**Hand-over: vacuum glass lifting attachment for a mini crane**

I visited a façade contractor who sets heavy panes with slings and a large crew. They want an attachment for their mini crane's jib that grips the glass by vacuum, worked by one person from a distance, plus a transport stand. We expect to sell 60 a year.

- **Panes:** up to 800 kg and 60 mm thick. Picked lying flat, set upright or leaning back 45° face up. Swing 45° to each side, endless turning in the pane's plane. Flat to upright in under a minute.
- **Moments, anywhere in the travel:** tilt 3,300 N·m, swing 1,300 N·m, turning 800 N·m.
- **Grip area:** the gripping frame stays inside a 1.9 × 1.0 m pane, yet supports large panes over at least 2.6 × 1.1 m.
- **Safety:** EN 13155, including twice the load without lasting deformation. With one vacuum line leaking, the rest still holds twice the pane's weight on dry glass. Loss of power must neither drop nor move the pane.
- **Crane:** pane and attachment weigh 1,200 kg at most. Upright glass is at most 1.6 m ahead of the jib's rear pin.
- **Jib head:** a 120 mm wide fork with two 25 mm pins, the rear one 90 mm behind and 143 mm above the other, and a hook for a 28 mm bar 178 mm below the lower pin.
- **Supply:** 24 V, an eight-hour shift of 20 panes away from the mains, in rain and dust.
- **On its stand:** within 2.1 × 1.3 × 1.9 m and 400 kg.
- **Cost:** 14,000 euros ex works, with little money for tooling.

We build lifting gear. We have machining, welding, sheet-metal work, sawing and painting in house. Foundries, forges, moulders, gear cutters, platers, extruders and electronics assemblers all deliver to us.

**Design reasoning**

## What an 800 kg pane asks of each axis

The pane weighs 7.85 kN, and its centre lies 30 mm ahead of the pads. With the pads 327 mm from the tilt axis and 247 mm from the swing axis:

- Tilt, upright: 7.85 kN × 0.357 m = 2.8 kN·m, about 3.1 with the head's own parts.
- Swing, face down at 45°: 7.85 × 0.277 × sin 45° = 1.5 kN·m, about 1.65 with the frame. This exceeds the 1.3 asked for, so it sets the drive.
- Turning: 0.8 kN·m, a pane gripped 100 mm off centre.

## Holding on with half the pads

Two separate circuits feed four pads each. If one leaks, four pads must hold twice the weight by friction. At 0.5 on dry glass, each needs 2 × 7.85 / 0.5 / 4 = 7.85 kN. At 0.7 bar that takes a 378 mm circle. The pads seal over 400 mm (8.8 kN) and measure 420 mm over the lip. The vacuum switches must warn before the vacuum falls below 0.63 bar, where the factor reaches two.

Each circuit has a 95 × 95 × 240 mm tank, 2.2 litres, behind a check valve. Impulse valves stay in grip without current.

## Layout choices

| Question | Chosen | Alternative | Why it loses |
|---|---|---|---|
| Tilt drive | two 18 kN actuators through rockers and links | rods straight onto the 196 mm lever | centred on 136° of travel, the ends keep 36 kN × 0.196 m × cos 68° = 2.6 kN·m; 3.3 is asked |
| Swing crank | 161 mm | 110 mm | about 17.5 kN × 78 mm = 1.4 kN·m at 45°; 1.65 is needed |
| Endless turning | pump on the body, two-passage rotary union | pump on the frame, slip ring | puts power, signals and more mass beyond the tilt axis |
| Pad frame | S355 tube | welded aluminium tube | the beam sees about 110 MPa, roughly what aluminium yields at beside a weld |
| Body | welded laser-cut plate | castings | patterns for 60 a year work against the cost aim |

## A knee that keeps its leverage over 136°

The actuators lie side by side between the body's side plates, with their rear eyes 940 mm behind the tilt axis. They push a knee on 250 mm rockers, and 135 mm links carry the force to the tilt levers. Upright, the linkage makes 36 kN act at 181 mm: 6.5 kN·m. The least is 3.78 kN·m, at 45° face up; two actuators of 16 kN would give 3.36 there, and friction would take that just below the 3.3 asked for. The rods use about 410 of their 420 mm stroke.

If the drive stalls face down at its rated 36 kN, the links carry about 50 kN. Over the links' own 25 × 12 mm bronze bushes, two side by side, that is 83 MPa, and over the tilt hub's two of 30 × 26 mm it is 32 MPa. Beside its bush each link sees 25 kN / 216 mm² = 116 MPa.

## Swing and turning

The swing actuator rides on a two-plate arm fixed to the tilt levers. Its lever about the kingpins is 112 mm at one end of travel and 117 mm at the other, so 17.5 kN gives at least 1.95 kN·m. It uses 228 of 250 mm stroke. Both kinds of actuator have self-locking screws.

A 17-tooth pinion drives a 124-tooth ring. The gearmotor's 150 N·m × 7.29 gives 1.09 kN·m, about 1.0 after losses, at 1 rpm. A brake and the worm hold it. A 176 × 280 mm four-point bearing carries the frame.

## One frame for small and large panes

The fixed beam is 1,550 mm long. Two carriers are pinned along it with four pads, staggered by 80 mm so that their lips pass 5.6 mm apart. Four extensions add four pads and spread the outline to 2,900 × 1,250 mm.

With 100 kg per pad, the beam carries 1.77 kN·m at the edge of the star plate: 1.77 kN·m / 16,200 mm³ = 109 MPa. Each stem slides 15 mm on a spring and rocks about 3° to meet the glass.

## Neck and jib adapter

The neck's arm slides into the adapter and is pinned. Pane and head make about 10 kN·m about that pin. The arm's end reacts 142 mm behind it, so it presses on the upper web with about 70 kN. The 120 × 90 × 6 tube bends at 10 kN·m / 75,000 mm³ = 133 MPa. The webs are 12 mm thick, and a 12 mm plate keeps the tube's end square.

## Materials and processes

| Pieces | Material | Process | What it asks of the shape |
|---|---|---|---|
| Body, levers, arm, adapter | S355 (battery shelf and swing casing S235; tilt levers and right plate S690), painted | laser, weld, ream in line | flat plates; bores finished after welding |
| Beam, cross, carriers, extensions | S355, zinc-coated | saw, drill | sections that telescope; drain holes |
| Carrier and star plates | S355, zinc-coated | laser, weld, then mill | 2 to 3 mm of stock for spigots |
| Stand, tanks | S235, zinc-coated | saw, laser, fold, weld | inner bend radius equal to thickness |
| Covers, battery cases | DC01 | laser, fold | corner reliefs |
| Pivot pins | 42CrMo4 | turn | circlip grooves or tapped ends |
| Ring gear; pinion | C45; 42CrMo4 | hob, induction harden, grind | pinion and shank in one piece |
| Pad plates | 6061-T6 | laser, tap | flat disc, 8 mm |
| Pad seals | EPDM | mould onto the plate | one open-and-shut tool, the main tooling cost |

Actuators, gearmotor, bearing, union, pumps, valves and radio are bought.

## Hoses, cables and power

Nothing electrical crosses the turning joint. The two feed hoses and the leads of the swing and rotation motors make one loose turn inside the body, which gives the length that tilt and swing draw. All axes together take about 43 A, behind a 50 A fuse. At their peak the two tilt motors would draw about 32 A, so their 30 A drive is set to limit them to 28 A, and the whole to 48 A.

A shift of 20 panes needs about 375 Wh for the drives (each pane takes two tilts of 49 s at 540 W, and about 4 Wh for swing and turning), 90 for the pump (60 W for 1.5 h) and 100 for standing loads (12 W for 8 h). The battery holds 25 Ah × 24 V = 600 Wh, and a charged spare rides on the stand.

## Assembly, parking and service

1. Weld, machine and coat the frames, then press in the bushes.
2. Build the tilt arm with swing drive, bearing, gearmotor and cross.
3. Pin the knee and both actuators on the bench and hang them in the body.
4. Fit the head on the main pin, then pin the links to its levers.
5. Fit vacuum set, electrics and covers, then neck, adapter, battery and pads.

Electrics sit behind the right cover and the vacuum set behind the left. On the stand, trunnions lie in saddles and one M16 bolt locks the tail.

## Check against the brief

Release waits for the open points, tests, weighing and costing below, and above all for the actuators' makers, who must warrant the loads at rest.

| Target | Verdict |
|---|---|
| 800 kg grip, one line leaking | met by calculation: 2.2 times on dry glass at 0.7 bar; to be tested |
| Tilt and swing range, endless turning | met; in the one degree of overtravel past face down, swing must stay within 42°, which nothing enforces yet: the tilt's end switches must be set to stop at face down |
| Flat to upright under 60 s | met: 295 mm at 6 mm/s = 49 s |
| Tilt 3,300, swing 1,300, turning 800 N·m | met: swing and turning 1,950 and 1,000 at the worst places; tilt 3,780 at 45° face up, less about 90 for friction of 0.1 in the pivots, leaves 3,690 |
| Frame within 1.9 × 1.0 m; spread 2.6 × 1.1 m | met: 1.71 × 0.84 m with the carriers furthest out; 2.9 × 1.25 m |
| Twice the load without lasting deformation | plates met by calculation: with the pane upright I estimate 190 MPa in the tilt levers, and 240 at the right plate's window at full swing; doubled, 380 and 480 stay below the 690 MPa of their steel. Actuators **open**: face down at full swing, the swing actuator must then hold 2 × 1.65 / 0.112 = 29 kN against a rating of 17.5, and at 45° face up the two tilt actuators 2 × 2.2 / 0.105 = 42 kN against 36. They are specified to hold 30 kN, and 22 kN each, at rest; their makers have yet to confirm it |
| Rest of EN 13155 | to be tested |
| Power loss | valves, screws and brake hold as set; holding time to be tested |
| 1,200 kg on the crane | about 1,070 kg estimated; to be weighed |
| Glass within 1.6 m of the rear jib pin | met with the pane square to the jib: 1.40 m |
| Jib interface | met: bushes 118 mm long with 26 mm bores, and a 28 mm bar |
| Eight-hour shift | about 565 of 600 Wh; to be tested |
| Rain and dust | to be tested |
| Parked size | met: 1.88 × 1.25 × 1.70 m |
| Parked mass, 400 kg | 332 to 345 kg estimated; to be weighed |
| 14,000 euros | not costed, which must be done from quotes before release; plate and tube without patterns, and bought drives, serve it |

The proof load sets the steel of the tilt levers and the right plate: S690 bears the doubled 380 and 480 MPa, and S355 of the same thickness would yield. It also calls for actuators whose makers warrant that they hold the 29 kN and, as a pair, the 42 kN at rest; without their word the design can't be released. One more point stays open, and one danger remains. At full swing face down the swing drive copes with an 800 kg pane only up to about 50 mm off centre: (1.95 − 1.65) / (7.85 × cos 45°) = 0.054 m. At twice the load, the 30 kN at rest covers only a centred pane. The buyer must say how far off centre such panes are gripped and swung; unless they are always centred, the swing actuator must be a stronger one. Beyond about 20 mm the tilt actuators must be too: at 45° face up and twice the load, their 44 kN at rest allow (44 × 0.105 / 2 − 2.2) / (7.85 × cos 45°) = 0.02 m. And the two long extensions must be drawn from the stand before lifting, because the frame can catch their covered pads and lift or tip the stand. In case this is forgotten, the stand is 1.25 m wide, of the 1.3 allowed, which leaves about 42 mm between those pads and the frame's on each side; at 1.17 m it would be only 2 mm. A trial lift must show that the jib sways less than the 42 mm.

design.py (build123d, millimetres) builds the pieces and their assembly, and ends with product, the parts list, where each made piece names the folder of its shop programs. Its other words: bodies: what moves as one, the first standing still; joins: how the copies of a body hold; joints: a tree, each at 0 in the pose drawn; stops: copies that meet at the end of a range; loops: pins that close a linkage; couples: gears, screws, belts and cables; springs: their two ends; cables: drawn only; order: each copy with the way it comes from, and how far; show: about six seconds of the product at work; yearly: how many are made in a year; spec: the ratings, loads, sizes and flows of such a product; drives: what moves each axis; tools: tool points with their payload. Part 1 of 4:

FILE: design.py
"""Boom-mounted vacuum glass manipulator for 800 kg, parked pads down on its transport stand."""
import math

from build123d import *


# ---- Axes. On the manipulator x and z count from the tilt axis; on the stand z counts from the floor.
TILT_Z = 895
SWING_Z = -80
FACE_Z = -327
TILT_RANGE = (-135, 1)  # 45 degrees face up to 91 degrees face down
SWING_POSE, SWING_REACH = 4, 45
CRANE_LIFT = 1000

# ---- Stock sections: width, height, wall, corner radius
STAND_TUBE = (50, 50, 2, 4)
BEAM_TUBE = (60, 60, 4.5, 7)
SLEEVE_TUBE = (70, 70, 4, 6)
EXTENSION_TUBE = (50, 50, 3, 5)
ARM_TUBE = (40, 40, 3, 5)
SLIDER_TUBE = (50, 50, 4, 6)
NECK_POST_TUBE = (110, 90, 6, 9)
NECK_ARM_TUBE = (120, 90, 6, 9)
TANK_TUBE = (100, 100, 2.5, 5)
THIN, COVER_T, LIGHT, STOUT, MEDIUM, PLATE, ARM_T, HEAVY, THICK, BLOCK = 1.5, 2, 3, 4, 6, 8, 10, 12, 15, 20
CLEAR = {3: 3.4, 5: 5.5, 6: 6.6, 8: 9, 10: 11, 12: 13.5, 16: 17.5}
LOCK_D, LOCK_HOLE, SOCKET_PIN_D, SOCKET_HOLE = 12, 12.2, 16, 16.2
TAPPING_D, TAPPING_PILOT, TAPPING_CLEAR, LID_PLAY = 4.2, 3.3, 4.8, 0.2  # the screws draw the free walls of a case out against its lid
SUNK_HEAD, WELD_PLAY = 11.2, 0.2  # M5 head to ISO 10642; round a boss in its hole

# ---- Stand
STAND_L, STAND_W, STAND_H = 1440, 1250, 970  # the width keeps the parked pads 42 clear of the frame's when it is lifted
STAND_REAR = -1035
RAIL = STAND_TUBE[0]
RAIL_TOP = 228
RAIL_Z = RAIL_TOP - RAIL / 2
STAND_MID = STAND_REAR + STAND_L / 2
POST_X = STAND_REAR + RAIL / 2
LASH_HOLES, LASH_D = (105, 525), 20
POST_BOLTS = (55, 125)
POST_SPARE_Z = 650
CRUSH_D, CRUSH_HOLE, CRUSH_BORE = 18, 18.25, 10.5  # sleeves take the bolts' pull through the thin tubes
GUSSET_L, GUSSET_H = 125, 130
FOOT_TOP, FOOT_SOLE, FOOT_KNEE, FOOT_INSET = 245, 105, 30, 3
SOCKET_X = (-792, -280)
SOCKET_Y = STAND_W / 2 - RAIL - BEAM_TUBE[0] / 2
SOCKET_BOTTOM, SOCKET_TOP, SOCKET_PIN_Z = 180, 430, 377
BRIDGE_TOP, UPRIGHT_Y, UPRIGHT_TOP, UPRIGHT_HOLE = 610, 138, 856, (862, 16)
RAMP_SLOPE, RAMP_L = 50, 74  # the uprights' tops slope inward and lead the trunnions into their saddles
SADDLE_W, SADDLE_H, SADDLE_LEAD_IN = 100, 100, 18
TRAY_X, TRAY_W, TRAY_L, TRAY_TOP, TRAY_SKIRT, TRAY_END = -652, 215, 1210, 335, 42, 75
BOX_X, BOX_Y, BOX_L, BOX_W, BOX_H = -645, -248, 300, 300, 118
BOX_SHELF_L, BOX_SHELF_W, BOX_SHELF_SKIRT = 320, 345, 55
BOX_LID_SKIRT, BOX_SCREW_PITCH, BOX_SCREW_DROP, BOX_LAP = 22, 250, 13, 32
CHARGER, CHARGER_PITCH, CHARGER_CABLE, GLAND_D = (110, 180, 60), 200, (-115, 50), 16
SPARE_Y = 290
TRANSMITTER, TRANSMITTER_Z = (70, 180, 38), 420

# ---- Body
BODY_IN = 85
BODY_OUT = BODY_IN + PLATE
BODY_TOP, BODY_BOTTOM, BODY_STEP_X, BODY_FRONT, NOSE_R = 202, -98, -783, -272, 28
SHELF_TOP, SHELF_REAR, SHELF_HALF, SHELF_SKIRT, APRON_HALF, APRON_BOTTOM = 125, -980, 168, 78, 100, 0
WINDOW_SHOULDER_R = 50  # the corner under the neck, round which the load hangs
WINDOW = [(-530, -10, 15), (-388, -34, 22), (-385, 150, 15), (-410, 166, 15), (-530, 166, WINDOW_SHOULDER_R)]
FRONT_BULKHEAD_X, FRONT_BULKHEAD_H, BULKHEAD_SLOT, BULKHEAD_SLOT_Z = -335, 130, (120, 36), 100
TOP_HALF, TOP_SLOT_X, TOP_SLOT, TAB_X, TAB_L = 102, -690, (130, 90), -735, 40
ROCKER_AT, ACTUATOR_AT = (-85, 19), (-940, 22)
SPARE_HOLES = [(-29, -7), (-46, -10), (-265, -45), (-315, 40)]
TRUNNION_AT, TRUNNION_D, TRUNNION_SPIGOT, TRUNNION_L = (-225, -42), 30, 20, 23
PARK_AT, PARK_LUG_Y, PARK_LUG_R, PARK_BOLT_L = (-1005, 43), 27, 18, 90
PARK_SPACER_D, PARK_BORE = 27, 22  # the bore takes up the stand's welding tolerance round the M16 bolt
PARK_GUIDE, PARK_FLARE, TAIL_REST = (32, 28), 25, (40, 30)
HARNESS_D = 44
RIGHT_WAYS = [(-815, 52), (-605, 52)]

# ---- Covers
RIGHT_FACE, RIGHT_REAR, RIGHT_STEP, RIGHT_FRONT, RIGHT_BEVEL = 168, -918, -778, -562, 24
COVER_TOP, RIGHT_NOTCH, RIGHT_BOTTOM = 199, 75, -86
EDGE_GAP, EDGE_SQUEEZE = 4, 0.8  # the covers' tops run under the top plate and seal on the side plates
RIGHT_EARS_FRONT, RIGHT_EARS_REAR = (-45, 176), (-22, 58)
LEFT_FACE, LEFT_REAR, LEFT_FRONT, LEFT_BOTTOM = 208, -778, -285, -68
LEFT_BEVEL = 22  # the lower edge takes the top edge's bevel, so that beam and pads pass under it at full swing
LEFT_EARS_FRONT, LEFT_EARS_REAR = (10, 100), (-40, 45)
EAR_OUT, EAR_HALF = 15, 14
DISPLAY_AT, DISPLAY_HOLE = (-872, 18), (48, 30)
BUTTON_AT, STOP_AT, BUTTON_HOLE = (-800, 12), (-872, -45), 22.3  # 22 mm pilot devices, IEC 60947-5-1
RIGHT_LIGHTS, LEFT_LIGHTS = [(-645, -30), (-645, -60)], [(-705, 10), (-705, -20)]
LIGHT_BAR, LIGHT_HOLE, LIGHT_PITCH, LIGHT_SCREW, LIGHT_PILOT = (102, 22, 5), (72, 14), 88, 2.9, 2.2
GAUGES, GAUGE_HOLE = [(-600, 138), (-600, 0)], 63.5

# ---- Battery
BATTERY_X, BATTERY_L, BATTERY_W, BATTERY_H = -884, 182, 324, 97
BATTERY_SKIRT, BATTERY_SCREW_PITCH, BATTERY_SCREW_Z = 28, 140, 16
VENT, VENT_PITCH = (18, 2.5), 29
DOCK_D, DOCK_PITCH, DOCK_FLANGE, DOCK_TAPER, DOCK_DEPTH = 30, 56, 8.5, 2, 16
HOOK_Y, HOOK_PITCH, HOOK_STEM, HOOK_NOSE, HOOK_PLAY, HOOK_GAP = -144, 100, 6, 6, 0.5, 2  # two hooks hold down the end that is away from the lock
LOCK_Z, LOCK_EAR, LOCK_EAR_DROP, LOCK_SCREW_L = 24, (50, 62), 22, 22

# ---- Neck and jib adapter
NECK_X, NECK_TOP, NECK_SLOPE = -545, 604, 22
FLANGE_X, FLANGE_L, FLANGE_W, FLANGE_BOLT_X, FLANGE_BOLT_Y = -535, 176, 176, 65, 66
FLANGE_Z = BODY_TOP + PLATE + BLOCK
NECK_FOOT = FLANGE_Z + THICK
NECK_ARM_END = -858
NECK_ARM_Z = NECK_TOP - NECK_ARM_TUBE[0] / 2
END_PLATE_INSET, END_SLOT_L, END_SLOT_W = 7, 76, 52  # the arm's end plate stands back for its weld, and is open as wide as the adapter's stop
RIB_L, RIB_H = 36, 68
ADAPTER_PIN_X, CLAMP_D, CLAMP_L = -715, 12, 30
CHEEK_IN = NECK_ARM_TUBE[1] / 2 + 1
JIB_BUSHES, JIB_BUSH_D, JIB_BUSH_L = [(-1070, 768), (-980, 625)], 50, 118
HOOK_PIN_AT, HOOK_PIN_D, HOOK_PIN_L = (-975, 447), 28, 160
DOUBLER_X, DOUBLER_H = (-868, -672), 148
ROOF_AT, ROOF_L, ROOF_SLOPE = (-1035, 778), 310, 25
CATCH_L, CATCH_W, CATCH_TAIL, CATCH_SLOPE = 110, 66, 15, 38

# ---- Pivots
PIN_D, MAIN_PIN_D, PIN_PLAY = 25, 30, 0.05
PIN_HEAD, CLIP_GROOVE, CLIP_T, PIN_TIP = (32, 4), (23.9, 1.3), 1.2, 4  # groove to DIN 471
PIN_SCREW, PIN_THREAD_L, PIN_HOLE_L = 10, 24, 30
CAP_D, CAP_T = 38, 4
BUSH_D, MAIN_BUSH_D = 28, 34  # seats for wrapped bushes to ISO 3547
BUSH_PRESS = 0.04  # bushes are sold this much over size, outside and in the bore; pressed home, they run 0.05 clear of their pins
BUSH_FLANGE, MAIN_BUSH_FLANGE = (BUSH_D - PIN_D) / 2, (MAIN_BUSH_D - MAIN_PIN_D) / 2
SIDE_PLAY, KING_PLAY = 0.5, 1.5  # the front king pin alone takes the thrust
BOSS_D, HUB_D, SPACER_D, LEAD_IN = 40, 50, 34, 1

# ---- Tilt linkage
LEVER_AT, LEVER_R, LEVER_HUB_R, LEVER_OUT = (-178, -82), 23, 33, 63
ROCKER_L, ROCKER_HUB_R = 250, 27
ROCKER_WAIST = (85, 20, 180)  # clears the tilt hub face up: place, half width, radius
LEVER_TOE = (22, -84)  # backs the arm plate down to the king pin, which carries an upright pane
LEVER_HOLLOW = (-86, -173, 98)  # clears the carrier lugs at full swing: centre, radius
CLIP_AT, CLIP_ANGLE, CLIP_REACH, CLIP_LOOP = (-55, -25), 225, 16, 14  # hose guides inside the levers
LINK_L, LINK_R = 135, 23
EYE_W, EYE_R, ROD_D, BARREL_D, MOTOR_OFFSET = 32, 21, 30, 52, 62
KNEE_HALF = 30.5
ACTUATOR_Y = KNEE_HALF + SIDE_PLAY + EYE_W / 2
LINK_IN = LEVER_OUT + SIDE_PLAY
TILT_BARREL, TILT_ROD = 602, 526
GEARCASE = (38, 100, 70)  # from the rear eye: start, end; width
BARREL_THREAD, TIE_BOLT_D, TIE_BOLT_PITCH, UNIT_THREAD_L = 42, 6, 44, 10  # barrels screw into their gearcases, and two tie bolts hold each motor

# ---- Swing
ARM_X = (40, 126)
ARM_FRONT, ARM_GAP = ARM_X[1] + ARM_T, ARM_X[1] - ARM_X[0] - ARM_T
ARM_MID = (ARM_X[0] + ARM_FRONT) / 2
ARM_IN, ARM_OUT, ARM_TOP, ARM_EAR = 135, 203, 522, 18
SWING_EYE, CRANK_AT = (-172, 495), (-160, -100)
SWING_BARREL, SWING_BARREL_D, SWING_ROD = 432, 46, 360
CRANK_HOLLOW = (-122, -47, 40)  # clears the right side plate face up at full swing: centre, radius
CASING_OUT, CASING_Z = 272, (105, 465)
KING_R, KING_LUG_X, KING_FOOT = 28, -108, 36
TIE_Y, ARM_RIB_H = (-52, LEVER_OUT), 70  # tie and rib carry the levers on to the front plate
CRANK_GAP = EYE_W + 2 * SIDE_PLAY

# ---- Rotation
MODULE, RING_TEETH, PINION_TEETH, BACKLASH = 3, 124, 17, 0.25
GEAR_W = 25
BEAM_Z = -245
STAR_Z = BEAM_Z + BEAM_TUBE[0] / 2
GEAR_Z = STAR_Z + PLATE
CARRIER_Z = GEAR_Z + GEAR_W + 2
CARRIER_TOP = CARRIER_Z + HEAVY
CARRIER_R, CARRIER_LOBE_R = 148, 66
SLEW_OUT, SLEW_RACE, SLEW_IN = 280, 228, 176
PILOT_PLAY, STAR_PILOT, CARRIER_PILOT = 0.06, 2, 3  # spigots centre bearing, ring gear, gearbox and union
DRAIN_D, STAR_DRAIN_R, CARRIER_DRAIN_R = 6.6, 102, 62  # these holes also take the milling clamps
INNER_BOLT_R, OUTER_BOLT_R, GEAR_BOLT_R, STAR_BOLT_ANGLE = 100, 128, 165, 20
PINION_R, PINION_ANGLE = MODULE * (RING_TEETH + PINION_TEETH) / 2, 20
SHAFT_D, SHAFT_PLAY, SHAFT_NECK, OUTPUT_D, OUTPUT_Z = 30, 0.02, 38, 45, (-2, 134)  # the pinion's shank, in the gearbox's hollow shaft
KEY_W, KEY_H, KEY_L, KEY_DEPTH, KEY_TOP, KEY_Z = 8, 7, 80, 4, 18.3, 90  # key and keyways to DIN 6885
GEARBOX_R, GEARBOX_H, GEARBOX_BOLT_R, GEARBOX_BOLTS, GEARBOX_SPIGOT = 60, 145, 48, (-95, -35, 35, 95), 60
WORM_OFFSET, WORM_Z, MOTOR_D, MOTOR_L = 50, 68, 98, 215
UNION_D, UNION_FLATS, UNION_TOP, UNION_PORT_Z = 70, 62, -72, (-128, -102)
UNION_OUTLET, UNION_BOLT, UNION_FLANGE_D, UNION_FLOAT = 50, 48, 166, 1
MANIFOLD_PITCH, MANIFOLD_REACH = 46, 18

# ---- Pad frame
BEAM_L, CROSS_L = 1550, 490
HOLE_PITCH, END_PIN = 143, 25  # one pitch on beam and long extensions, so that a sleeve's pin passes through both
BEAM_HOLES = [BEAM_L / 2 - END_PIN - HOLE_PITCH * k for k in (3, 2, 1)]
STAR_ARM, HUB_PLATE_R, HUB_HOLE = (172, 72), 120, 64
CARRIER_PINS = (-BEAM_HOLES[2], BEAM_HOLES[0])
SLEEVE_L, SLEEVE_ARM = 135, 65
ARM_END, ARM_HOLES = 405, [86 + 50 * k for k in range(7)]
SLIDER_L, SLIDER_PIN, SLIDER_GUIDE = 90, ARM_HOLES[3], 27
GUIDE_D, GUIDE_L = 30, 30
GUIDE_BORE, GUIDE_LAND, GUIDE_MOUTH = 16.3, 5, 18.6  # the bore opens behind a short land, so that a pad rocks 3 degrees to meet its pane
KNOB_SCREW, KNOB_L, SLIDER_KNOB, CROSS_KNOB = 8, 20, (11, SLIDER_PIN - 40), (0, 165)
GUIDE_OFF = (SLIDER_TUBE[0] + GUIDE_D) / 2
PAD_Y = SLIDER_PIN - SLIDER_GUIDE
EXTENSION_START = GUIDE_D / 2 + LIGHT
LONG_HOLES, SHORT_HOLE = [61 + HOLE_PITCH * k for k in range(4)], 195
TAIL_HOLE = LONG_HOLES[-1] + HOLE_PITCH  # passes a sleeve's pin but not the socket's, so that 195 of tube always stays in the beam
VENT_HOLE_AT = 45  # drains the cross arms in the zinc bath
LONG_EXTENSION, SHORT_EXTENSION = 660, 378
# For eight pads the rear carrier is pinned in the middle hole and the front one in the outer hole; the hoses reach every hole

# ---- Pads: z counts from the sealing face
PAD_D, PAD_PLATE_D, PAD_PLATE_Z, SEAL_WALL, SEAL_LAND = 420, 400, 13, 4, 5
FACING_T, FACING_R = 1.5, 24  # rubber over the plate's face
PAD_RIBS, PAD_RIB_W, CHANNELS, CHANNEL_W = [32 + 39 * k for k in range(4)], 4, 6, 8  # rings level with the rim's land carry the glass, and channels through them lead the air to the stem
SPRING_D, SPRING_WIRE, SPRING_L, SPRING_FREE, SPRING_COILS = 28, 2.8, 42, 51, 5
SPRING_Z = PAD_PLATE_Z + PLATE
GUIDE_Z = SPRING_Z + SPRING_L
STEM_D, STEM_HEAD, STEM_NUT_H, STEM_THREAD_L, STEM_BORE = 16, (32, 3), 8, 14, 8
STEM_TOP = GUIDE_Z + GUIDE_L + STEM_NUT_H + 2
STEM_SEAT, STEM_PITCH, STEM_LEAD_IN, STEM_GROOVE, STEM_SEAL, STEM_COLLAR, PAD_TRAVEL = 22, 1.5, 25, (19.6, 2.7), (19, 2), 20, 15  # screwed into the plate, with an O-ring in the thread's relief
PORT_D, PORT_PITCH, PORT_L = 10, 1, 10  # M10 x 1 port, ISO 6149
ELBOW_H, ELBOW_REACH = 11, 24
HOSE_D = 10
PLEATS = 44

# ---- Under the covers
BOARD_AT, BOARD_SIZE, BOARD_HOLES, BOARD_T, STANDOFF_L = (-682, 140), (150, 100), (138, 88), 1.6, 10
DRIVES_AT, DRIVE_PITCH = [(-738, -30), (-678, -30), (-618, -30)], 80
RECEIVER_AT, RECEIVER_PITCH = (-708, 55), 116
CONTACTOR_AT, CONTACTOR_PITCH = (-808, -40), 62
FUSE_AT, FUSE_PITCH = (-872, 56), 56
ALARM_CELL_AT, ALARM_CELL_PITCH = (-878, -28), 70
AERIAL_AT = (50, 165)
BOARD_PLUGS = {"alarm cell": (-69, -31), "switch": (-69, -14), "supply": (-69, 4), "pump": (-69, 22), "stop": (-38, -40), "coil": (-20, -40), "receiver": (6, -40), "crane": (44, -40),
               "tilt": (69, -20), "swing": (69, -3), "rotation": (69, 14),
               "sounder": (-53, 40), "blow-off": (-40, 40), "right lights": (-25, 40), "left lights": (-9, 40), "vacuum": (7, 40), "valve A": (27, 40), "valve B": (48, 40)}
PUMP_AT, PUMP_PITCH = (-712, -15), (100, 84)
BLOWER_AT, BLOWER_PITCH = (-598, -32), 78
CIRCUIT_Z = (135, 60)
VALVES_AT, VALVE_PITCH = [(-572, z) for z in CIRCUIT_Z], 44
FILTERS_AT, FILTER_PITCH = [(-632, z) for z in CIRCUIT_Z], 48
LEFT_WAYS = [(-688, z) for z in CIRCUIT_Z]
SWITCHES_AT, SWITCH_PITCH = [(-728, 135), (-759, 135)], 56
TANK_X, TANK_Z, TANK_PITCH, TANK_OFF, TANK_BOLT, TANK_BOLT_PITCH = (-535, -295), 70, 102, 60, 20, 226  # 2.2 litres a circuit
TANK_INLETS, TANK_OUTLETS, TANK_BOSS_D, TANK_BOSS_L = [(150, 95), (166, -15)], [(175, z) for z in CIRCUIT_Z], 18, 8
SOUNDER_AT, SOUNDER_SCREWS, SOUNDER_LUG = (-457, 135), [(-474, 180), (-440, 180)], 12
PLUG_AT, PLUG_ANGLE, PLUG_PITCH = (-355, -10), -40, 36
LUG_T = 4


# ---------------------------------------------------------------- sketch and feature helpers
def polar(r, angle, about=(0, 0)):
    return (about[0] + r * math.cos(math.radians(angle)), about[1] + r * math.sin(math.radians(angle)))


def pair(at, pitch, upright=False):
    """Two holes, pitch apart, about a point."""
    return [polar(pitch / 2, 90 * upright + a, at) for a in (180, 0)]


def grid(at, pitches):
    return [q for p in pair(at, pitches[0]) for q in pair(p, pitches[1], True)]


def closed(arcs):
    """The face inside a chain of corners (one point) and arcs (three points), joined by lines."""
    edges = []
    for this, after in zip(arcs, arcs[1:] + arcs[:1]):
        if len(this) == 3:
            edges.append(Edge.make_three_point_arc(*this))
        if (after[0] - this[-1]).length > 1e-6:
            edges.append(Edge.make_line(this[-1], after[0]))
    face = Face(Wire(edges))
    return face if face.normal_at().Z > 0 else -face


def contour(corners):
    """A polygon of corners (x, y) or (x, y, radius)."""
    arcs = []
    for k, corner in enumerate(corners):
        here, r = Vector(*corner[:2]), sum(corner[2:])
        back, on = ((Vector(*corners[n % len(corners)][:2]) - here).normalized() for n in (k - 1, k + 1))
        half = math.radians(back.get_angle(on)) / 2
        reach, rise = r / math.tan(half), r / math.sin(half) - r
        arcs.append([here + back * reach, here + (back + on).normalized() * rise, here + on * reach] if r else [here])
    return closed(arcs)


def belt(circles):
    """The outline that runs anticlockwise round circles (x, y, radius); a negative radius is a hollow."""
    normals = []
    for (x, y, r), (u, v, s) in zip(circles, circles[1:] + circles[:1]):
        normals.append(math.degrees(math.atan2(v - y, u - x) - math.acos((r - s) / math.hypot(u - x, v - y))))
    arcs = []
    for k, (x, y, r) in enumerate(circles):
        sweep = (normals[k] - normals[k - 1]) % 360 - 360 * (r < 0)
        arcs.append([Vector(*polar(r, normals[k - 1] + sweep * f, (x, y))) for f in ((0, 0.5, 1) if r else (0,))])
    return closed(arcs)


def mirrored(half):
    """Corners on the +x side, followed by their mirror images."""
    return half + [(-c[0], *c[1:]) for c in half[::-1]]


def fourfold(quarter):
    return [(*polar(math.hypot(*c[:2]), math.degrees(math.atan2(c[1], c[0])) + turn), *c[2:]) for turn in range(0, 360, 90) for c in quarter]


def tube_section(width, height, wall, radius):
    outer, inner = (contour(mirrored([(width / 2 - d, d - height / 2, radius - d), (width / 2 - d, height / 2 - d, radius - d)])) for d in (0, wall))
    return Face(outer.outer_wire(), [inner.outer_wire()])


def gear_face(teeth):
    """Involute spur gear, 20 degrees, with a tooth on +x."""
    pitch_r = MODULE * teeth / 2
    base_r, tip_r, root_r = pitch_r * math.cos(math.radians(20)), pitch_r + MODULE, pitch_r - 1.25 * MODULE
    involute = lambda r: math.tan(math.acos(min(base_r / r, 1))) - math.acos(min(base_r / r, 1))
    half = lambda r: math.degrees((math.pi * MODULE - BACKLASH) / (4 * pitch_r) + involute(pitch_r) - involute(r))
    foot_r = max(base_r, root_r + 0.3 * MODULE)
    flank = [(r, half(r)) for r in (foot_r, (foot_r + tip_r) / 2, tip_r)]
    heel = ((0, 0.33), (0.15, 0.13), (0.4, 0.03)) if base_r > root_r else ((0, 0.17),)
    root = [(root_r + up * MODULE, half(foot_r) + math.degrees(out * MODULE / root_r)) for up, out in heel]
    arcs = []
    for k in range(teeth):
        curve = lambda points, way: [Vector(*polar(r, 360 * k / teeth + way * angle)) for r, angle in points[::-way]]
        arcs += [curve(root, -1), curve(flank, -1), curve(flank, 1), curve(root, 1)]
    return closed(arcs)


def holes(points, d):
    """Round holes in the sketch that is open."""
    with Locations(*points):
        Circle(d / 2, mode=Mode.SUBTRACT)


def bores(plane, points, d, depth=None):
    """Holes square to a plane: right through, or depth into the side that it looks away from."""
    for point in points:
        at = Plane(plane.from_local_coords(point), z_dir=-plane.z_dir)
        add(Solid.make_cylinder(d / 2, depth, at) if depth else Solid.make_cylinder(d / 2, 1000, at.offset(-500)), mode=Mode.SUBTRACT)


def rod(d, start, end, mode=Mode.ADD):
    way = Vector(end) - Vector(start)
    add(Solid.make_cylinder(d / 2, way.length, Plane(start, z_dir=way)), mode=mode)


def block(size, centre, z, radius=0, mode=Mode.ADD):
    """An upright block on level z, with rounded upright edges."""
    face = contour([(centre[0] + a * size[0] / 2, centre[1] + b * size[1] / 2, radius) for a, b in ((-1, -1), (1, -1), (1, 1), (-1, 1))])
    extrude(face.moved(Location((0, 0, z))), size[2], dir=(0, 0, 1), mode=mode)


def turned(profile, mode=Mode.ADD):
    """Revolves a profile of (radius, z) about z."""
    revolve(contour(profile).moved(Plane.XZ.location), Axis.Z, mode=mode)


def flange(sheet, a, b, t, shape, angle=90, r=None):
    """Folds a flange from the edge a to b of the sheet on a plane; it lies to the left of that edge.
    shape: its height beyond the bend, or its corners (along, out) between the ends of the bend. Gives the flange's plane."""
    r = r or t
    start, end = sheet.from_local_coords(a), sheet.from_local_coords(b)
    edge, length = Plane(start, x_dir=end - start, z_dir=sheet.z_dir), (end - start).length
    axis = Axis(start + sheet.z_dir * (t + r if angle > 0 else -r), edge.x_dir * math.copysign(1, angle))
    revolve(Face(Wire.make_polygon([start, end, end + sheet.z_dir * t, start + sheet.z_dir * t])), axis, abs(angle))
    turn = lambda v: v.rotate(Axis((0, 0, 0), axis.direction), abs(angle))
    face = Plane(axis.position + turn(start - axis.position), x_dir=edge.x_dir, z_dir=turn(sheet.z_dir))
    corners = shape if isinstance(shape, list) else [(0, shape), (length, shape)]
    extrude(contour([(0, 0), *corners, (length, 0)]).moved(face.location), t, dir=face.z_dir)
    return face


def pan(length, width, t, ends, sides):
    """Floor and four walls of a folded pan, corners relieved. ends, sides: the walls' heights or corners. Gives their planes."""
    x, y, gap = length / 2 - 2 * t, width / 2 - 2 * t, t / 2
    block((2 * x, 2 * y, t), (0, 0), 0)
    edges = [((x, y - gap), (x, gap - y), ends), ((-x, gap - y), (-x, y - gap), ends), ((gap - x, y), (x - gap, y), sides), ((x - gap, -y), (gap - x, -y), sides)]
    return [flange(Plane.XY, a, b, t, shape) for a, b, shape in edges]


def ears(sheet, along, out, t, angle):
    """Screw ears, folded outward from the edge of a cover's wall."""
    for s in along:
        tip = EAR_OUT - t + 10
        ear = flange(sheet, (s - EAR_HALF, out), (s + EAR_HALF, out), t, [(0, tip, 10), (2 * EAR_HALF, tip, 10)], angle)
        bores(ear.offset(t), [(EAR_HALF, EAR_OUT - t)], CLEAR[6], t)


def meeting(a, ra, b, rb):
    """Where a link of length ra from a meets one of rb from b, to the right of the line from a to b."""
    d = math.dist(a, b)
    return polar(ra, heading(a, b) - math.degrees(math.acos((ra * ra + d * d - rb * rb) / (2 * ra * d))), a)


def heading(a, b):
    return math.degrees(math.atan2(b[1] - a[1], b[0] - a[0]))


# ---- Places that follow from the sizes
KNEE_AT = meeting(ROCKER_AT, ROCKER_L, LEVER_AT, LINK_L)
CRANK_NOW = polar(math.dist((0, SWING_Z), CRANK_AT), heading((0, SWING_Z), CRANK_AT) + SWING_POSE, (0, SWING_Z))
HOOKS = pair((0, HOOK_Y), HOOK_PITCH)
CHARGER_SCREWS = pair((0, 0), CHARGER_PITCH, True)
PINION_AT = polar(PINION_R, PINION_ANGLE)
PINION_TURN = PINION_ANGLE - (-PINION_ANGLE % (360 / RING_TEETH)) * RING_TEETH / PINION_TEETH
STAR_ANGLES = [arm + side * STAR_BOLT_ANGLE for arm in range(0, 360, 90) for side in (-1, 1)]
GEAR_BOLTS = [polar(GEAR_BOLT_R, a) for a in STAR_ANGLES]
OUTER_BOLTS = [polar(OUTER_BOLT_R, a) for a in STAR_ANGLES]
INNER_BOLTS = [polar(INNER_BOLT_R, a) for a in range(30, 360, 60)]
STAR_DRAINS = [polar(STAR_DRAIN_R, a) for a in range(45, 360, 90)]
CARRIER_DRAINS = [polar(CARRIER_DRAIN_R, a) for a in (60, 120, 240, 300)]
GEARBOX_HOLES = [polar(GEARBOX_BOLT_R, PINION_ANGLE + a) for a in GEARBOX_BOLTS]
UNION_OUTLETS = pair((0, -UNION_OUTLET), 2 * UNION_OUTLET)
UNION_BOLTS = pair((0, UNION_BOLT), 2 * UNION_BOLT)
MANIFOLD_TURNS = (225, 315)
MANIFOLD_SCREWS = [polar(MANIFOLD_PITCH / 2, turn + a, polar(MANIFOLD_REACH, turn, at)) for at, turn in zip(UNION_OUTLETS, MANIFOLD_TURNS) for a in (-90, 90)]
FLANGE_BOLTS = [(k * FLANGE_BOLT_X, s * FLANGE_BOLT_Y) for s in (-1, 1) for k in (-1, 0, 1)]
RIGHT_EARS = [(RIGHT_FRONT + EAR_OUT, z) for z in RIGHT_EARS_FRONT] + [(RIGHT_REAR - EAR_OUT, z) for z in RIGHT_EARS_REAR]
LEFT_EARS = [(LEFT_FRONT + EAR_OUT, z) for z in LEFT_EARS_FRONT] + [(LEFT_REAR - EAR_OUT, z) for z in LEFT_EARS_REAR]
BOARD_SCREWS = grid(BOARD_AT, BOARD_HOLES)
ELECTRIC_SCREWS = [*(p for at in DRIVES_AT for p in pair(at, DRIVE_PITCH, True)), *pair(RECEIVER_AT, RECEIVER_PITCH), *pair(CONTACTOR_AT, CONTACTOR_PITCH, True), *pair(FUSE_AT, FUSE_PITCH),
                   *pair(ALARM_CELL_AT, ALARM_CELL_PITCH, True)]
TANK_SCREWS = [p for x in (TANK_X[0] - STOUT + TANK_BOLT, TANK_X[1] + STOUT - TANK_BOLT) for p in pair((x, TANK_Z), TANK_BOLT_PITCH, True)]
VACUUM_SCREWS = [*grid(PUMP_AT, PUMP_PITCH), *pair(BLOWER_AT, BLOWER_PITCH), *(p for ats, pitch in ((VALVES_AT, VALVE_PITCH), (FILTERS_AT, FILTER_PITCH), (SWITCHES_AT, SWITCH_PITCH)) for at in ats for p in pair(at, pitch, True)), *TANK_SCREWS]
PLUG_SCREWS = [polar(PLUG_PITCH / 2, PLUG_ANGLE + a, PLUG_AT) for a in (-90, 90)]
PIN_GRIPS = {"knee": 2 * (LINK_IN + HEAVY), "arm": ARM_FRONT - ARM_X[0], "crank": CRANK_GAP + 2 * HEAVY, "king": BLOCK + 2 * (KING_PLAY + HEAVY), "adapter": 2 * (CHEEK_IN + PLATE + THICK)}


# ---------------------------------------------------------------- families of made pieces
def sawn_tube(section, start, end, along_x=(), along_y=(), d=LOCK_HOLE, sockets=(), knob=None):
    """A length of hollow section along z, with holes through both walls: of diameter d, and for socket pins. knob: (y, z) of a clamp knob in the +x wall."""
    with BuildPart() as tube:
        extrude(tube_section(*section).moved(Location((0, 0, start))), end - start, dir=(0, 0, 1))
        bores(Plane.YZ, [(0, z) for z in along_x], d)
        bores(Plane.XZ, [(0, z) for z in along_y], d)
        bores(Plane.YZ, [(0, z) for z in sockets], SOCKET_HOLE)
        if knob:
            bores(Plane.YZ.offset(section[0] / 2), [knob], CLEAR[KNOB_SCREW], section[0] / 2)
    return tube.part


def mitred_rail(length, places, d):
    with BuildPart() as rail:
        extrude(tube_section(*STAND_TUBE), length / 2 + 1, both=True)
        for end in (-1, 1):
            split(bisect_by=Plane((0, 0, end * (length - RAIL) / 2), z_dir=(-1, 0, end)), keep=Keep.BOTTOM)
        bores(Plane.XZ, [(0, z) for z in places], d)
    return rail.part


def flat(outline, t, *cuts):
    """A plate with an outline and round holes (points, diameter)."""
    with BuildPart() as plate:
        with BuildSketch():
            add(outline)
            for points, d in cuts:
                holes(points, d)
        extrude(amount=t)
    return plate.part


def oblong(length, width, radius=2):
    return contour(mirrored([(length / 2, -width / 2, radius), (length / 2, width / 2, radius)]))


def sleeve(d, bore, length):
    """A turned tube from z = 0, chamfered inside and outside."""
    r, b = d / 2, bore / 2
    with BuildPart() as tube:
        turned([(b + 0.5, 0), (r - 0.5, 0), (r, 0.5), (r, length - 0.5), (r - 0.5, length), (b + 0.5, length), (b, length - 0.5), (b, 0.5)])
    return tube.part


def end_thread(end, way):
    """The tapped hole for a cap's bolt, from z = end into the pin."""
    core = (PIN_SCREW - 1.5) / 2
    turned([(r, end + way * z) for r, z in ((0, 0), (PIN_SCREW / 2, 0), (PIN_SCREW / 2, PIN_THREAD_L), (core, PIN_THREAD_L), (core, PIN_HOLE_L), (0, PIN_HOLE_L + 2.5))], Mode.SUBTRACT)


def solid_pin(d, length, tapped=False):
    r = d / 2
    with BuildPart() as pin:
        turned([(0, 0), (r - 1, 0), (r, 1), (r, length - 1), (r - 1, length), (0, length)])
        if tapped:
            end_thread(0, 1)
            end_thread(length, -1)
    return pin.part


def headed_pin_profile(grip, groove=True):
    """The head stands on z = 0 and the shank points down."""
    r, (head_d, head_t), (groove_d, groove_w) = (PIN_D - PIN_PLAY) / 2, PIN_HEAD, CLIP_GROOVE
    seat = -grip - SIDE_PLAY
    tip = seat - (groove_w + PIN_TIP if groove else 16)
    slot = [(r, seat - groove_w), (groove_d / 2, seat - groove_w), (groove_d / 2, seat), (r, seat)] if groove else []
    return [(0, tip), (r - 1, tip), (r, tip + 1), *slot, (r, 0), (head_d / 2, 0), (head_d / 2, head_t - 0.5), (head_d / 2 - 0.5, head_t), (0, head_t)]


def headed_pin(grip):
    with BuildPart() as pin:
        turned(headed_pin_profile(grip))
    return pin.part


# ---------------------------------------------------------------- stand
def make_side_rail():
    return mitred_rail(STAND_L, [s - STAND_L / 2 for s in LASH_HOLES], LASH_D)


def make_end_rail():
    return mitred_rail(STAND_W, [s * y for s in (-1, 1) for y in POST_BOLTS], CRUSH_HOLE)


def make_crush_sleeve():
    return sleeve(CRUSH_D, CRUSH_BORE, RAIL)


def make_cross_rail():
    return sawn_tube(STAND_TUBE, RAIL - STAND_W / 2, STAND_W / 2 - RAIL)


def make_foot():
    high, bend = RAIL_TOP - RAIL, 2 * STOUT
    leg = [(FOOT_SOLE, 0, 3), (FOOT_TOP, high - FOOT_KNEE, 3), (FOOT_TOP, high)]
    with BuildPart() as foot:
        extrude(contour([(bend, 0), *leg, (bend, high)]), STOUT)
        flange(Plane.XY, (bend, 0), (bend, high), STOUT, [(c[1], c[0] - bend, *c[2:]) for c in leg])
    return foot.part


def make_stand_socket():
    return sawn_tube(BEAM_TUBE, SOCKET_BOTTOM, SOCKET_TOP, sockets=[SOCKET_PIN_Z])


PARK_HOLE_AT, PARK_HOLE = (PARK_AT[0] - POST_X, TILT_Z + PARK_AT[1]), PARK_SPACER_D + WELD_PLAY


def make_rear_post():
    with BuildPart() as post:
        add(sawn_tube(STAND_TUBE, RAIL_TOP, STAND_H - LIGHT, along_y=[POST_SPARE_Z], d=CRUSH_HOLE))
        bores(Plane.XZ, [PARK_HOLE_AT], PARK_HOLE)
    return post.part


def make_tail_rest():
    """Carries the tail at the height at which the park bolt goes in."""
    return flat(oblong(*TAIL_REST), THICK)


def make_post_gusset():
    edge = 2 * STOUT - RAIL / 2
    with BuildPart() as gusset:
        extrude(contour([(RAIL / 2, edge), (RAIL / 2 + GUSSET_L, edge), (RAIL / 2 + GUSSET_L, RAIL / 2, 4), (RAIL / 2, RAIL / 2)]), STOUT)
        bores(Plane.XY, [(x, 0) for x in POST_BOLTS], CLEAR[10])
        flange(Plane.XY, (RAIL / 2 + GUSSET_L, edge), (RAIL / 2, edge), STOUT, [(0, 25, 4), (GUSSET_L - 15, GUSSET_H, 4), (GUSSET_L, GUSSET_H)])
    return gusset.part


def make_fork_post():
    return sawn_tube(STAND_TUBE, RAIL_TOP, BRIDGE_TOP - RAIL)


def make_fork_bridge():
    return sawn_tube(STAND_TUBE, -UPRIGHT_Y - RAIL / 2, UPRIGHT_Y + RAIL / 2)


def make_fork_upright():
    """Its +y side is the outer one."""
    with BuildPart() as upright:
        add(sawn_tube(STAND_TUBE, BRIDGE_TOP, UPRIGHT_TOP + RAIL, along_y=UPRIGHT_HOLE[:1], d=UPRIGHT_HOLE[1]))
        split(bisect_by=Plane((0, 0, UPRIGHT_TOP), z_dir=(0, *polar(1, 90 + RAMP_SLOPE))), keep=Keep.BOTTOM)
    return upright.part


def make_fork_ramp():
    return flat(oblong(RAIL - 2, RAMP_L, 4), LIGHT)


def make_fork_gusset():
    return flat(contour([(0, 0), (90, 0), (90, 15, 4), (15, GUSSET_H, 4), (0, GUSSET_H)]), STOUT)


def make_tube_cap():
    return flat(oblong(RAIL - 2, RAIL - 2, 4), LIGHT)


def make_saddle():
    r = TRUNNION_D / 2 + 0.5
    return flat(contour(mirrored([(RAIL / 2, 25 - SADDLE_H, 5), (SADDLE_W / 2, -20, 10), (SADDLE_W / 2, 25, 5), (r + SADDLE_LEAD_IN, 25, 3), (r, 3), (r, 0.5 - r, r - 0.01)])), PLATE)


def hook_slots(at, t, shift):
    """Slots as long as a hook's head, shift from where the head stands."""
    for x, y in HOOKS:
        block((STOUT + 2 * HOOK_PLAY, HOOK_STEM + HOOK_NOSE + 2 * HOOK_PLAY, t), (at[0] + x, at[1] + y + (HOOK_STEM - HOOK_NOSE) / 2 + shift), 0, mode=Mode.SUBTRACT)


def dock_holes(at):
    hook_slots(at, STOUT, 0)
    bores(Plane.XY, [at], DOCK_D + 1)
    bores(Plane.XY, pair(at, DOCK_PITCH), CLEAR[5])
    for hole in pair(at, DOCK_PITCH):
        add(Solid.make_cone(SUNK_HEAD / 2, 0, SUNK_HEAD / 2, Plane((*hole, STOUT), z_dir=(0, 0, -1))), mode=Mode.SUBTRACT)


def make_tray():
    x, y, notch = TRAY_W / 2 - 2 * STOUT, TRAY_L / 2 - TRAY_END, SPARE_Y + SHELF_HALF
    skirt, leg = TRAY_SKIRT - 2 * STOUT, TRAY_TOP - RAIL_TOP - 2 * STOUT
    end = [(-TRAY_END, 50, 5), (-TRAY_END, leg), (-30, leg), (15, skirt, 15)]
    with BuildPart() as tray:
        extrude(contour(mirrored([(45, -notch, 5), (75, -y, 5), (x, -y), (x, y), (75, y, 5), (45, notch, 5)])), STOUT)
        dock_holes((0, SPARE_Y))
        bores(Plane.XY, [(BOX_X - TRAY_X + u, BOX_Y + v) for u, v in CHARGER_SCREWS], CLEAR[6])
        block((22, 22, STOUT), (20, 25 - notch), 0, 2, Mode.SUBTRACT)
        for s in (-1, 1):
            flange(Plane.XY, (s * x, s * y), (s * x, -s * y), STOUT, end + [(2 * y - c[0], *c[1:]) for c in end[::-1]], -90)
    return tray.part


def make_box_shelf():
    x, y, skirt = BOX_SHELF_L / 2 - 2 * LIGHT, BOX_SHELF_W / 2, BOX_SHELF_SKIRT - 2 * LIGHT
    end = [(0, skirt, 3), (68, skirt, 3), (68, 30, 3), (88, 18, 8)]
    with BuildPart() as shelf:
        block((2 * x, 2 * y, LIGHT), (0, 0), 0)
        bores(Plane.XY, CHARGER_SCREWS, CLEAR[6])
        for s in (-1, 1):
            wall = flange(Plane.XY, (s * x, s * y), (s * x, -s * y), LIGHT, end + [(2 * y - c[0], *c[1:]) for c in end[::-1]], -90)
            bores(wall.offset(LIGHT), pair((y, 30), 2 * y - 60), 14, LIGHT)
    return shelf.part


def make_charger_box():
    """The end walls lap behind the sides, and are screwed to them."""
    t = THIN
    length, width, wall = BOX_L - 2 * (t + LID_PLAY), BOX_W - 2 * (t + LID_PLAY), BOX_H - 4 * t - 0.5
    wide, inset, low, high = width - 5 * t, (t + LID_PLAY) / 2, 2, 2 * BOX_SCREW_DROP
    with BuildPart() as box:
        walls = pan(length, width, t, [(0, 1), (inset, 1), (inset, wall), (wide - inset, wall), (wide - inset, 1), (wide, 1)], wall)
        for end in walls[:2]:
            flange(end, (inset, low), (inset, high), t, BOX_LAP)
            flange(end, (wide - inset, high), (wide - inset, low), t, BOX_LAP)
        bores(Plane.XY, CHARGER_SCREWS, CLEAR[5])
        bores(Plane.XZ, grid((0, BOX_H / 2), (BOX_SCREW_PITCH, BOX_H - 2 * BOX_SCREW_DROP)), TAPPING_PILOT)
        for side_wall in (Plane.XZ.offset(width / 2), Plane.XZ.offset(t - width / 2)):
            bores(side_wall, pair((0, BOX_SCREW_DROP), BOX_SCREW_PITCH), TAPPING_CLEAR, t)
        bores(Plane.XZ, [CHARGER_CABLE], GLAND_D + 0.3)
    return box.part


def make_charger_lid():
    with BuildPart() as lid:
        pan(BOX_L, BOX_W, THIN, BOX_LID_SKIRT - 2 * THIN, BOX_LID_SKIRT - 2 * THIN)
        bores(Plane.XZ, pair((0, BOX_SCREW_DROP), BOX_SCREW_PITCH), TAPPING_CLEAR)
    return lid.part


# ---------------------------------------------------------------- battery
def make_battery_case():
    length, width = BATTERY_L - 2 * (THIN + LID_PLAY), BATTERY_W - 2 * (THIN + LID_PLAY)
    with BuildPart() as case:
        pan(length, width, THIN, BATTERY_H - 21, BATTERY_H - 4 * THIN - 0.5)
        bores(Plane.XY, [(0, 0)], DOCK_D + 1)
        hook_slots((0, 0), THIN, HOOK_NOSE)
        bores(Plane.XZ, pair((0, BATTERY_SCREW_Z), BATTERY_SCREW_PITCH), TAPPING_PILOT)
        bores(Plane.XZ.offset(-width / 2).reverse(), [(0, -LOCK_Z)], CLEAR[8], THIN)
    return case.part


def make_battery_lid():
    wide, skirt = BATTERY_W - 5 * THIN, BATTERY_SKIRT - 2 * THIN
    with BuildPart() as lid:
        walls = pan(BATTERY_L, BATTERY_W, THIN, [(0, skirt + 4), (20, skirt + 4), (wide / 2, skirt - 8, 700), (wide - 20, skirt + 4), (wide, skirt + 4)], BATTERY_H - 4 * THIN)
        bores(Plane.XZ, pair((0, BATTERY_H - BATTERY_SCREW_Z), BATTERY_SCREW_PITCH), TAPPING_CLEAR)
        bores(Plane.XZ.offset(THIN - BATTERY_W / 2), [(0, BATTERY_H - LOCK_Z)], CLEAR[8] + 2, THIN)
        with BuildSketch(walls[0]):
            for out, count in ((6.5, 6), (12.5, 8)):
                with Locations((wide / 2, out)):
                    with GridLocations(VENT_PITCH, 1, count, 1):
                        SlotOverall(*VENT)
        extrude(amount=THIN, mode=Mode.SUBTRACT)
    return lid.part


def make_battery_hook():
    """Stands through its deck, whose face is y = 0, and is welded underneath. The nose points to -x."""
    gap, foot = THIN + HOOK_GAP, HOOK_NOSE + 3
    head = [(HOOK_STEM, gap + 6, 3), (-HOOK_NOSE, gap + 6, 1), (-HOOK_NOSE, gap + 1.5), (-HOOK_NOSE / 2, gap), (0, gap)]
    return flat(contour([*head, (0, -STOUT), (-foot, -STOUT), (-foot, -18, 3), (2 * foot, -18, 3), (2 * foot, -STOUT), (HOOK_STEM, -STOUT)]), STOUT)


def make_lock_ear():
    wide, high = LOCK_EAR
    return flat(contour(mirrored([(wide / 2, -LOCK_EAR_DROP, 2), (wide / 2, high - LOCK_EAR_DROP, 15)])), PLATE, ([(0, LOCK_Z)], 8))


# ---------------------------------------------------------------- body
def side_outline():
    under, rear = SHELF_TOP - STOUT, SHELF_REAR + STOUT
    tab = [(TAB_X + k * TAB_L / 2, BODY_TOP + up, 0) for k, up in ((1, 0), (1, PLATE), (-1, PLATE), (-1, 0))]
    return belt([(0, 0, NOSE_R), (-135, 140, -90), (-175, 205, -93), (BODY_FRONT, BODY_TOP, 0), *tab, (BODY_STEP_X, BODY_TOP, 0), (BODY_STEP_X, under, 0),
                 (rear + 6, under, 0), (rear, under - 6, 0), (rear + 20, -22, 20), (-890, BODY_BOTTOM + 30, 30), (-380, BODY_BOTTOM + 300, 300)])


BODY_PINS = {(0, 0): MAIN_PIN_D, ROCKER_AT: PIN_D, ACTUATOR_AT: PIN_D}


def side_holes():
    return [*(([at], d) for at, d in BODY_PINS.items()), ([TRUNNION_AT], TRUNNION_SPIGOT + 0.2), (SPARE_HOLES, 6.5)]


def make_right_plate():
    with BuildPart() as plate:
        with BuildSketch():
            add(side_outline())
            add(contour(WINDOW), mode=Mode.SUBTRACT)
            for points, d in side_holes():
                holes(points, d)
            holes(RIGHT_EARS, 6)
            holes(SOUNDER_SCREWS, CLEAR[5])
            holes(RIGHT_WAYS, HARNESS_D)
            holes(ELECTRIC_SCREWS, 5)
            holes(BOARD_SCREWS, 3)
        extrude(amount=PLATE)
    return plate.part


def left_blank():
    return flat(side_outline(), PLATE, *side_holes(), (LEFT_EARS, 6), (LEFT_WAYS, HARNESS_D), (VACUUM_SCREWS, 5))


def make_left_plate():
    with BuildPart() as plate:
        add(left_blank())
        for at, d in BODY_PINS.items():  # the pins go in from this side
            add(Solid.make_cone(d / 2 + LEAD_IN, d / 2, LEAD_IN, Plane((*at, 0))), mode=Mode.SUBTRACT)
    return plate.part


def make_top_plate():
    half = [(BODY_STEP_X, TOP_HALF, 3), (-470, TOP_HALF, 30), (-440, BODY_OUT, 30), (BODY_FRONT, BODY_OUT, 3), (BODY_FRONT, 65, 5), (BODY_FRONT - 24, 40, 15)]
    with BuildPart() as plate:
        with BuildSketch():
            add(contour(half + [(x, -y, r) for x, y, r in half[::-1]]))
            with Locations((TOP_SLOT_X, 0)):
                RectangleRounded(*TOP_SLOT[::-1], 35, mode=Mode.SUBTRACT)
            with Locations(*pair((TAB_X, 0), BODY_IN + BODY_OUT, True)):
                Rectangle(TAB_L + 2 * WELD_PLAY, PLATE + 2 * WELD_PLAY, mode=Mode.SUBTRACT)
            holes(PLUG_SCREWS, 5)
        extrude(amount=PLATE)
    return plate.part


def make_bulkhead():
    half = [(BODY_IN, -FRONT_BULKHEAD_H), (BODY_IN, -8), (BODY_IN - 8, 0)]
    with BuildPart() as plate:
        with BuildSketch():
            add(contour(mirrored(half)))
            with Locations((0, BULKHEAD_SLOT_Z - BODY_TOP)):
                SlotOverall(*BULKHEAD_SLOT, mode=Mode.SUBTRACT)
            holes([(AERIAL_AT[0], AERIAL_AT[1] - BODY_TOP)], GLAND_D + 0.3)
        extrude(amount=MEDIUM)
    return plate.part

def make_flange_pad():
    return flat(oblong(FLANGE_L + 8, FLANGE_W + 8, 18), BLOCK, (FLANGE_BOLTS, 16), ([(0, 0)], 80))


def make_battery_shelf():
    rear, half, flat_z = SHELF_REAR + 2 * STOUT, SHELF_HALF - 2 * STOUT, SHELF_TOP - 2 * STOUT
    skirt, apron, wide = flat_z - SHELF_SKIRT, flat_z - APRON_BOTTOM, half - 2
    side = [(0, skirt, 4), (wide - APRON_HALF, skirt, 4), (wide - APRON_HALF, apron, 6)]
    with BuildPart() as shelf:
        block((BODY_STEP_X - rear, 2 * half, STOUT), ((BODY_STEP_X + rear) / 2, 0), 0)
        dock_holes((BATTERY_X, 0))
        flange(Plane.XY, (rear, -wide), (rear, wide), STOUT, side + [(2 * wide - x, y, r) for x, y, r in side[::-1]], -90)
        flange(Plane.XY, (rear + 2, half), (BODY_STEP_X, half), STOUT, skirt, -90)
        flange(Plane.XY, (BODY_STEP_X, -half), (rear + 2, -half), STOUT, skirt, -90)
    return shelf.part


def make_park_lug():
    return flat(belt([(SHELF_REAR, PARK_AT[1] - PARK_LUG_R, 0), (SHELF_REAR, PARK_AT[1] + 28, 0), (*PARK_AT, PARK_LUG_R)]), PLATE, ([PARK_AT], CLEAR[16]))


def make_park_guide():
    """Flares out under a park lug, and leads it over the rear post."""
    return flat(oblong(*PARK_GUIDE, 1), MEDIUM)


def make_eye_lug():
    x, z = SHELF_REAR + STOUT, ACTUATOR_AT[1]
    return flat(belt([(x, APRON_BOTTOM + 2, 0), (*ACTUATOR_AT, SPACER_D / 2 + PLATE), (x, z + 50, 0)]), PLATE, ([ACTUATOR_AT], SPACER_D + WELD_PLAY))


def make_park_spacer():
    return sleeve(PARK_SPACER_D, PARK_BORE, RAIL)


TRUNNION = [(0, 1 - PLATE), (TRUNNION_SPIGOT / 2 - 0.5, 1 - PLATE), (TRUNNION_SPIGOT / 2, 1.5 - PLATE), (TRUNNION_SPIGOT / 2, 0), (TRUNNION_D / 2, 0),
            (TRUNNION_D / 2, TRUNNION_L - 1), (TRUNNION_D / 2 - 1, TRUNNION_L), (0, TRUNNION_L)]


def make_trunnion():
    with BuildPart() as trunnion:
        turned(TRUNNION)
    return trunnion.part


BEVEL_SETBACK = 2 * COVER_T * math.tan(math.radians(22.5))


def light_holes(lights):
    """Cut-outs and screw holes for light bars, in the sketch that is open."""
    with Locations(*lights):
        SlotOverall(*LIGHT_HOLE, mode=Mode.SUBTRACT)
    holes([p for at in lights for p in pair(at, LIGHT_PITCH)], LIGHT_PILOT)


def make_right_cover():
    t, deep, setback = COVER_T, RIGHT_FACE - BODY_OUT, BEVEL_SETBACK
    rear, step, front, top, bottom = RIGHT_REAR + 2 * t, RIGHT_STEP + 2 * t, RIGHT_FRONT - RIGHT_BEVEL - setback, COVER_TOP - 2 * t, RIGHT_BOTTOM + 2 * t
    lid, floor, beak = deep - EDGE_GAP - 2 * t, deep - 1 - 2 * t, RIGHT_BEVEL
    with BuildPart() as cover:
        with BuildSketch():
            add(contour([(rear, bottom), (front, bottom), (front, top), (step, top), (step, RIGHT_NOTCH, 1), (rear, RIGHT_NOTCH)]))
            holes([BUTTON_AT, STOP_AT], BUTTON_HOLE)
            with Locations(DISPLAY_AT):
                Rectangle(*DISPLAY_HOLE, mode=Mode.SUBTRACT)
            light_holes(RIGHT_LIGHTS)
        extrude(amount=t)
        along = front - step - 2
        flange(Plane.XY, (step + 1, top), (front - 1, top), t, [(0, lid), (along + beak, lid), (along + beak, beak - t)], -90)
        flange(Plane.XY, (front - 1, bottom), (rear + 1, bottom), t, [(-beak, beak - t), (-beak, floor), (front - rear - 2, floor)], -90)
        flange(Plane.XY, (step, RIGHT_NOTCH + 4), (step, top - 2), t, floor, -90)
        wall = flange(Plane.XY, (rear, bottom + 1), (rear, RIGHT_NOTCH - 1), t, deep - 4 * t, -90)
        ears(wall, [z - bottom - 1 for z in RIGHT_EARS_REAR], deep - 4 * t, t, 90)
        slant, out = beak * math.sqrt(2) - 2 * setback, deep - beak - setback - 2 * t
        bevel = flange(Plane.XY, (front, top - 1), (front, bottom + 1), t, slant, -45)
        wall = flange(bevel, (0, slant), (top - bottom - 2, slant), t, out, -45)
        ears(wall, [top - 1 - z for z in RIGHT_EARS_FRONT], out, t, 90)
    return cover.part


def make_left_cover():
    t, deep, corner = COVER_T, LEFT_FACE - BODY_OUT, LEFT_BEVEL + BEVEL_SETBACK
    rear, front, top, bottom = LEFT_REAR + 2 * t, LEFT_FRONT - 2 * t, COVER_TOP - corner, LEFT_BOTTOM + corner
    slant, high, wing, out = LEFT_BEVEL * math.sqrt(2) - 2 * BEVEL_SETBACK, top - bottom - 2, corner - 1, deep - 4 * t
    end = [(-wing, wing - 2 * t), (-wing, out), (high + wing, out), (high + wing, wing - 2 * t)]
    with BuildPart() as cover:
        with BuildSketch():
            add(contour([(rear, bottom), (front, bottom), (front, top), (rear, top)]))
            holes(GAUGES, GAUGE_HOLE)
            light_holes(LEFT_LIGHTS)
        extrude(amount=t)
        for a, b, gap in (((rear + 1, top), (front - 1, top), EDGE_GAP), ((front - 1, bottom), (rear + 1, bottom), 1)):
            bevel = flange(Plane.XY, a, b, t, slant, 45)
            flange(bevel, (0, slant), (math.dist(a, b), slant), t, deep - gap - corner, 45)
        wall = flange(Plane.XY, (rear, bottom + 1), (rear, top - 1), t, end)
        ears(wall, [z - bottom - 1 for z in LEFT_EARS_REAR], out, t, -90)
        wall = flange(Plane.XY, (front, top - 1), (front, bottom + 1), t, end)
        ears(wall, [top - 1 - z for z in LEFT_EARS_FRONT], out, t, -90)
    return cover.part


def make_tank_tube():
    return sawn_tube(TANK_TUBE, *TANK_X)


def tank_plate(ports):
    """Closes both tanks; its foot is folded in under them."""
    half, bend, foot = TANK_BOLT_PITCH / 2 + 9, 2 * STOUT, TANK_BOLT + 2
    with BuildPart() as end:
        extrude(contour(mirrored([(half, bend), (half, TANK_BOLT, 5), (TANK_PITCH + 1, TANK_OFF + TANK_PITCH / 2, 6)])), STOUT)
        bores(Plane.XY, [(TANK_Z - z, y - BODY_OUT) for y, z in ports], PORT_D - 2)
        flange(Plane.XY, (half, bend), (-half, bend), STOUT, [(0, foot, 6), (2 * half, foot, 6)])
        bores(Plane.XZ, pair((0, TANK_BOLT), TANK_BOLT_PITCH), CLEAR[5])
    return end.part


def make_tank_end():
    return tank_plate(TANK_INLETS + TANK_OUTLETS)


def make_tank_back():
    return tank_plate([])


def make_tank_boss():
    return flat(Face(Wire.make_circle(TANK_BOSS_D / 2)), TANK_BOSS_L, ([(0, 0)], PORT_D))


def make_control_board():
    return flat(oblong(*BOARD_SIZE, 3), BOARD_T, (grid((0, 0), BOARD_HOLES), 3.2))


# ---------------------------------------------------------------- neck and jib adapter
NECK_POST_H = NECK_TOP - 4 - NECK_FOOT - NECK_POST_TUBE[0] / 2 * math.tan(math.radians(NECK_SLOPE))
NECK_BACK = NECK_X - NECK_POST_TUBE[0] / 2


def make_neck_flange():
    return flat(oblong(FLANGE_L, FLANGE_W, 18), THICK, (FLANGE_BOLTS, CLEAR[16]), ([(NECK_X - FLANGE_X, 0)], 60))


def make_neck_post():
    with BuildPart() as post:
        extrude(tube_section(*NECK_POST_TUBE), NECK_TOP - NECK_FOOT)
        split(bisect_by=Plane((0, 0, NECK_POST_H), z_dir=(math.tan(math.radians(NECK_SLOPE)), 0, 1)), keep=Keep.BOTTOM)
    return post.part


def make_neck_cap():
    return flat(oblong(NECK_POST_TUBE[0] + 4, NECK_POST_TUBE[1] - 4, 8), MEDIUM)


def make_neck_arm():
    return sawn_tube(NECK_ARM_TUBE, NECK_ARM_END + 1, NECK_BACK, along_y=[ADAPTER_PIN_X], d=BOSS_D + WELD_PLAY)


def make_neck_boss():
    return sleeve(BOSS_D, PIN_D, NECK_ARM_TUBE[1])


def make_neck_end_plate():
    """Keeps the arm's end square where it bears on the adapter's upper web."""
    high, wide, wall, radius = NECK_ARM_TUBE
    with BuildPart() as plate:
        with BuildSketch():
            RectangleRounded(wide - 2 * wall - WELD_PLAY, high - 2 * wall - WELD_PLAY, radius - wall)
            SlotOverall(END_SLOT_L, END_SLOT_W, rotation=90, mode=Mode.SUBTRACT)
        extrude(amount=HEAVY)
    return plate.part


def make_neck_gusset():
    return flat(contour([(0, 0), (-48, 0), (-48, -8), (-12, -32, 40), (-6, -90), (0, -90)]), PLATE)


def make_neck_rib():
    return flat(contour([(6, 0), (RIB_L, 0), (RIB_L, 10, 3), (10, RIB_H, 3), (0, RIB_H), (0, 6)]), PLATE)
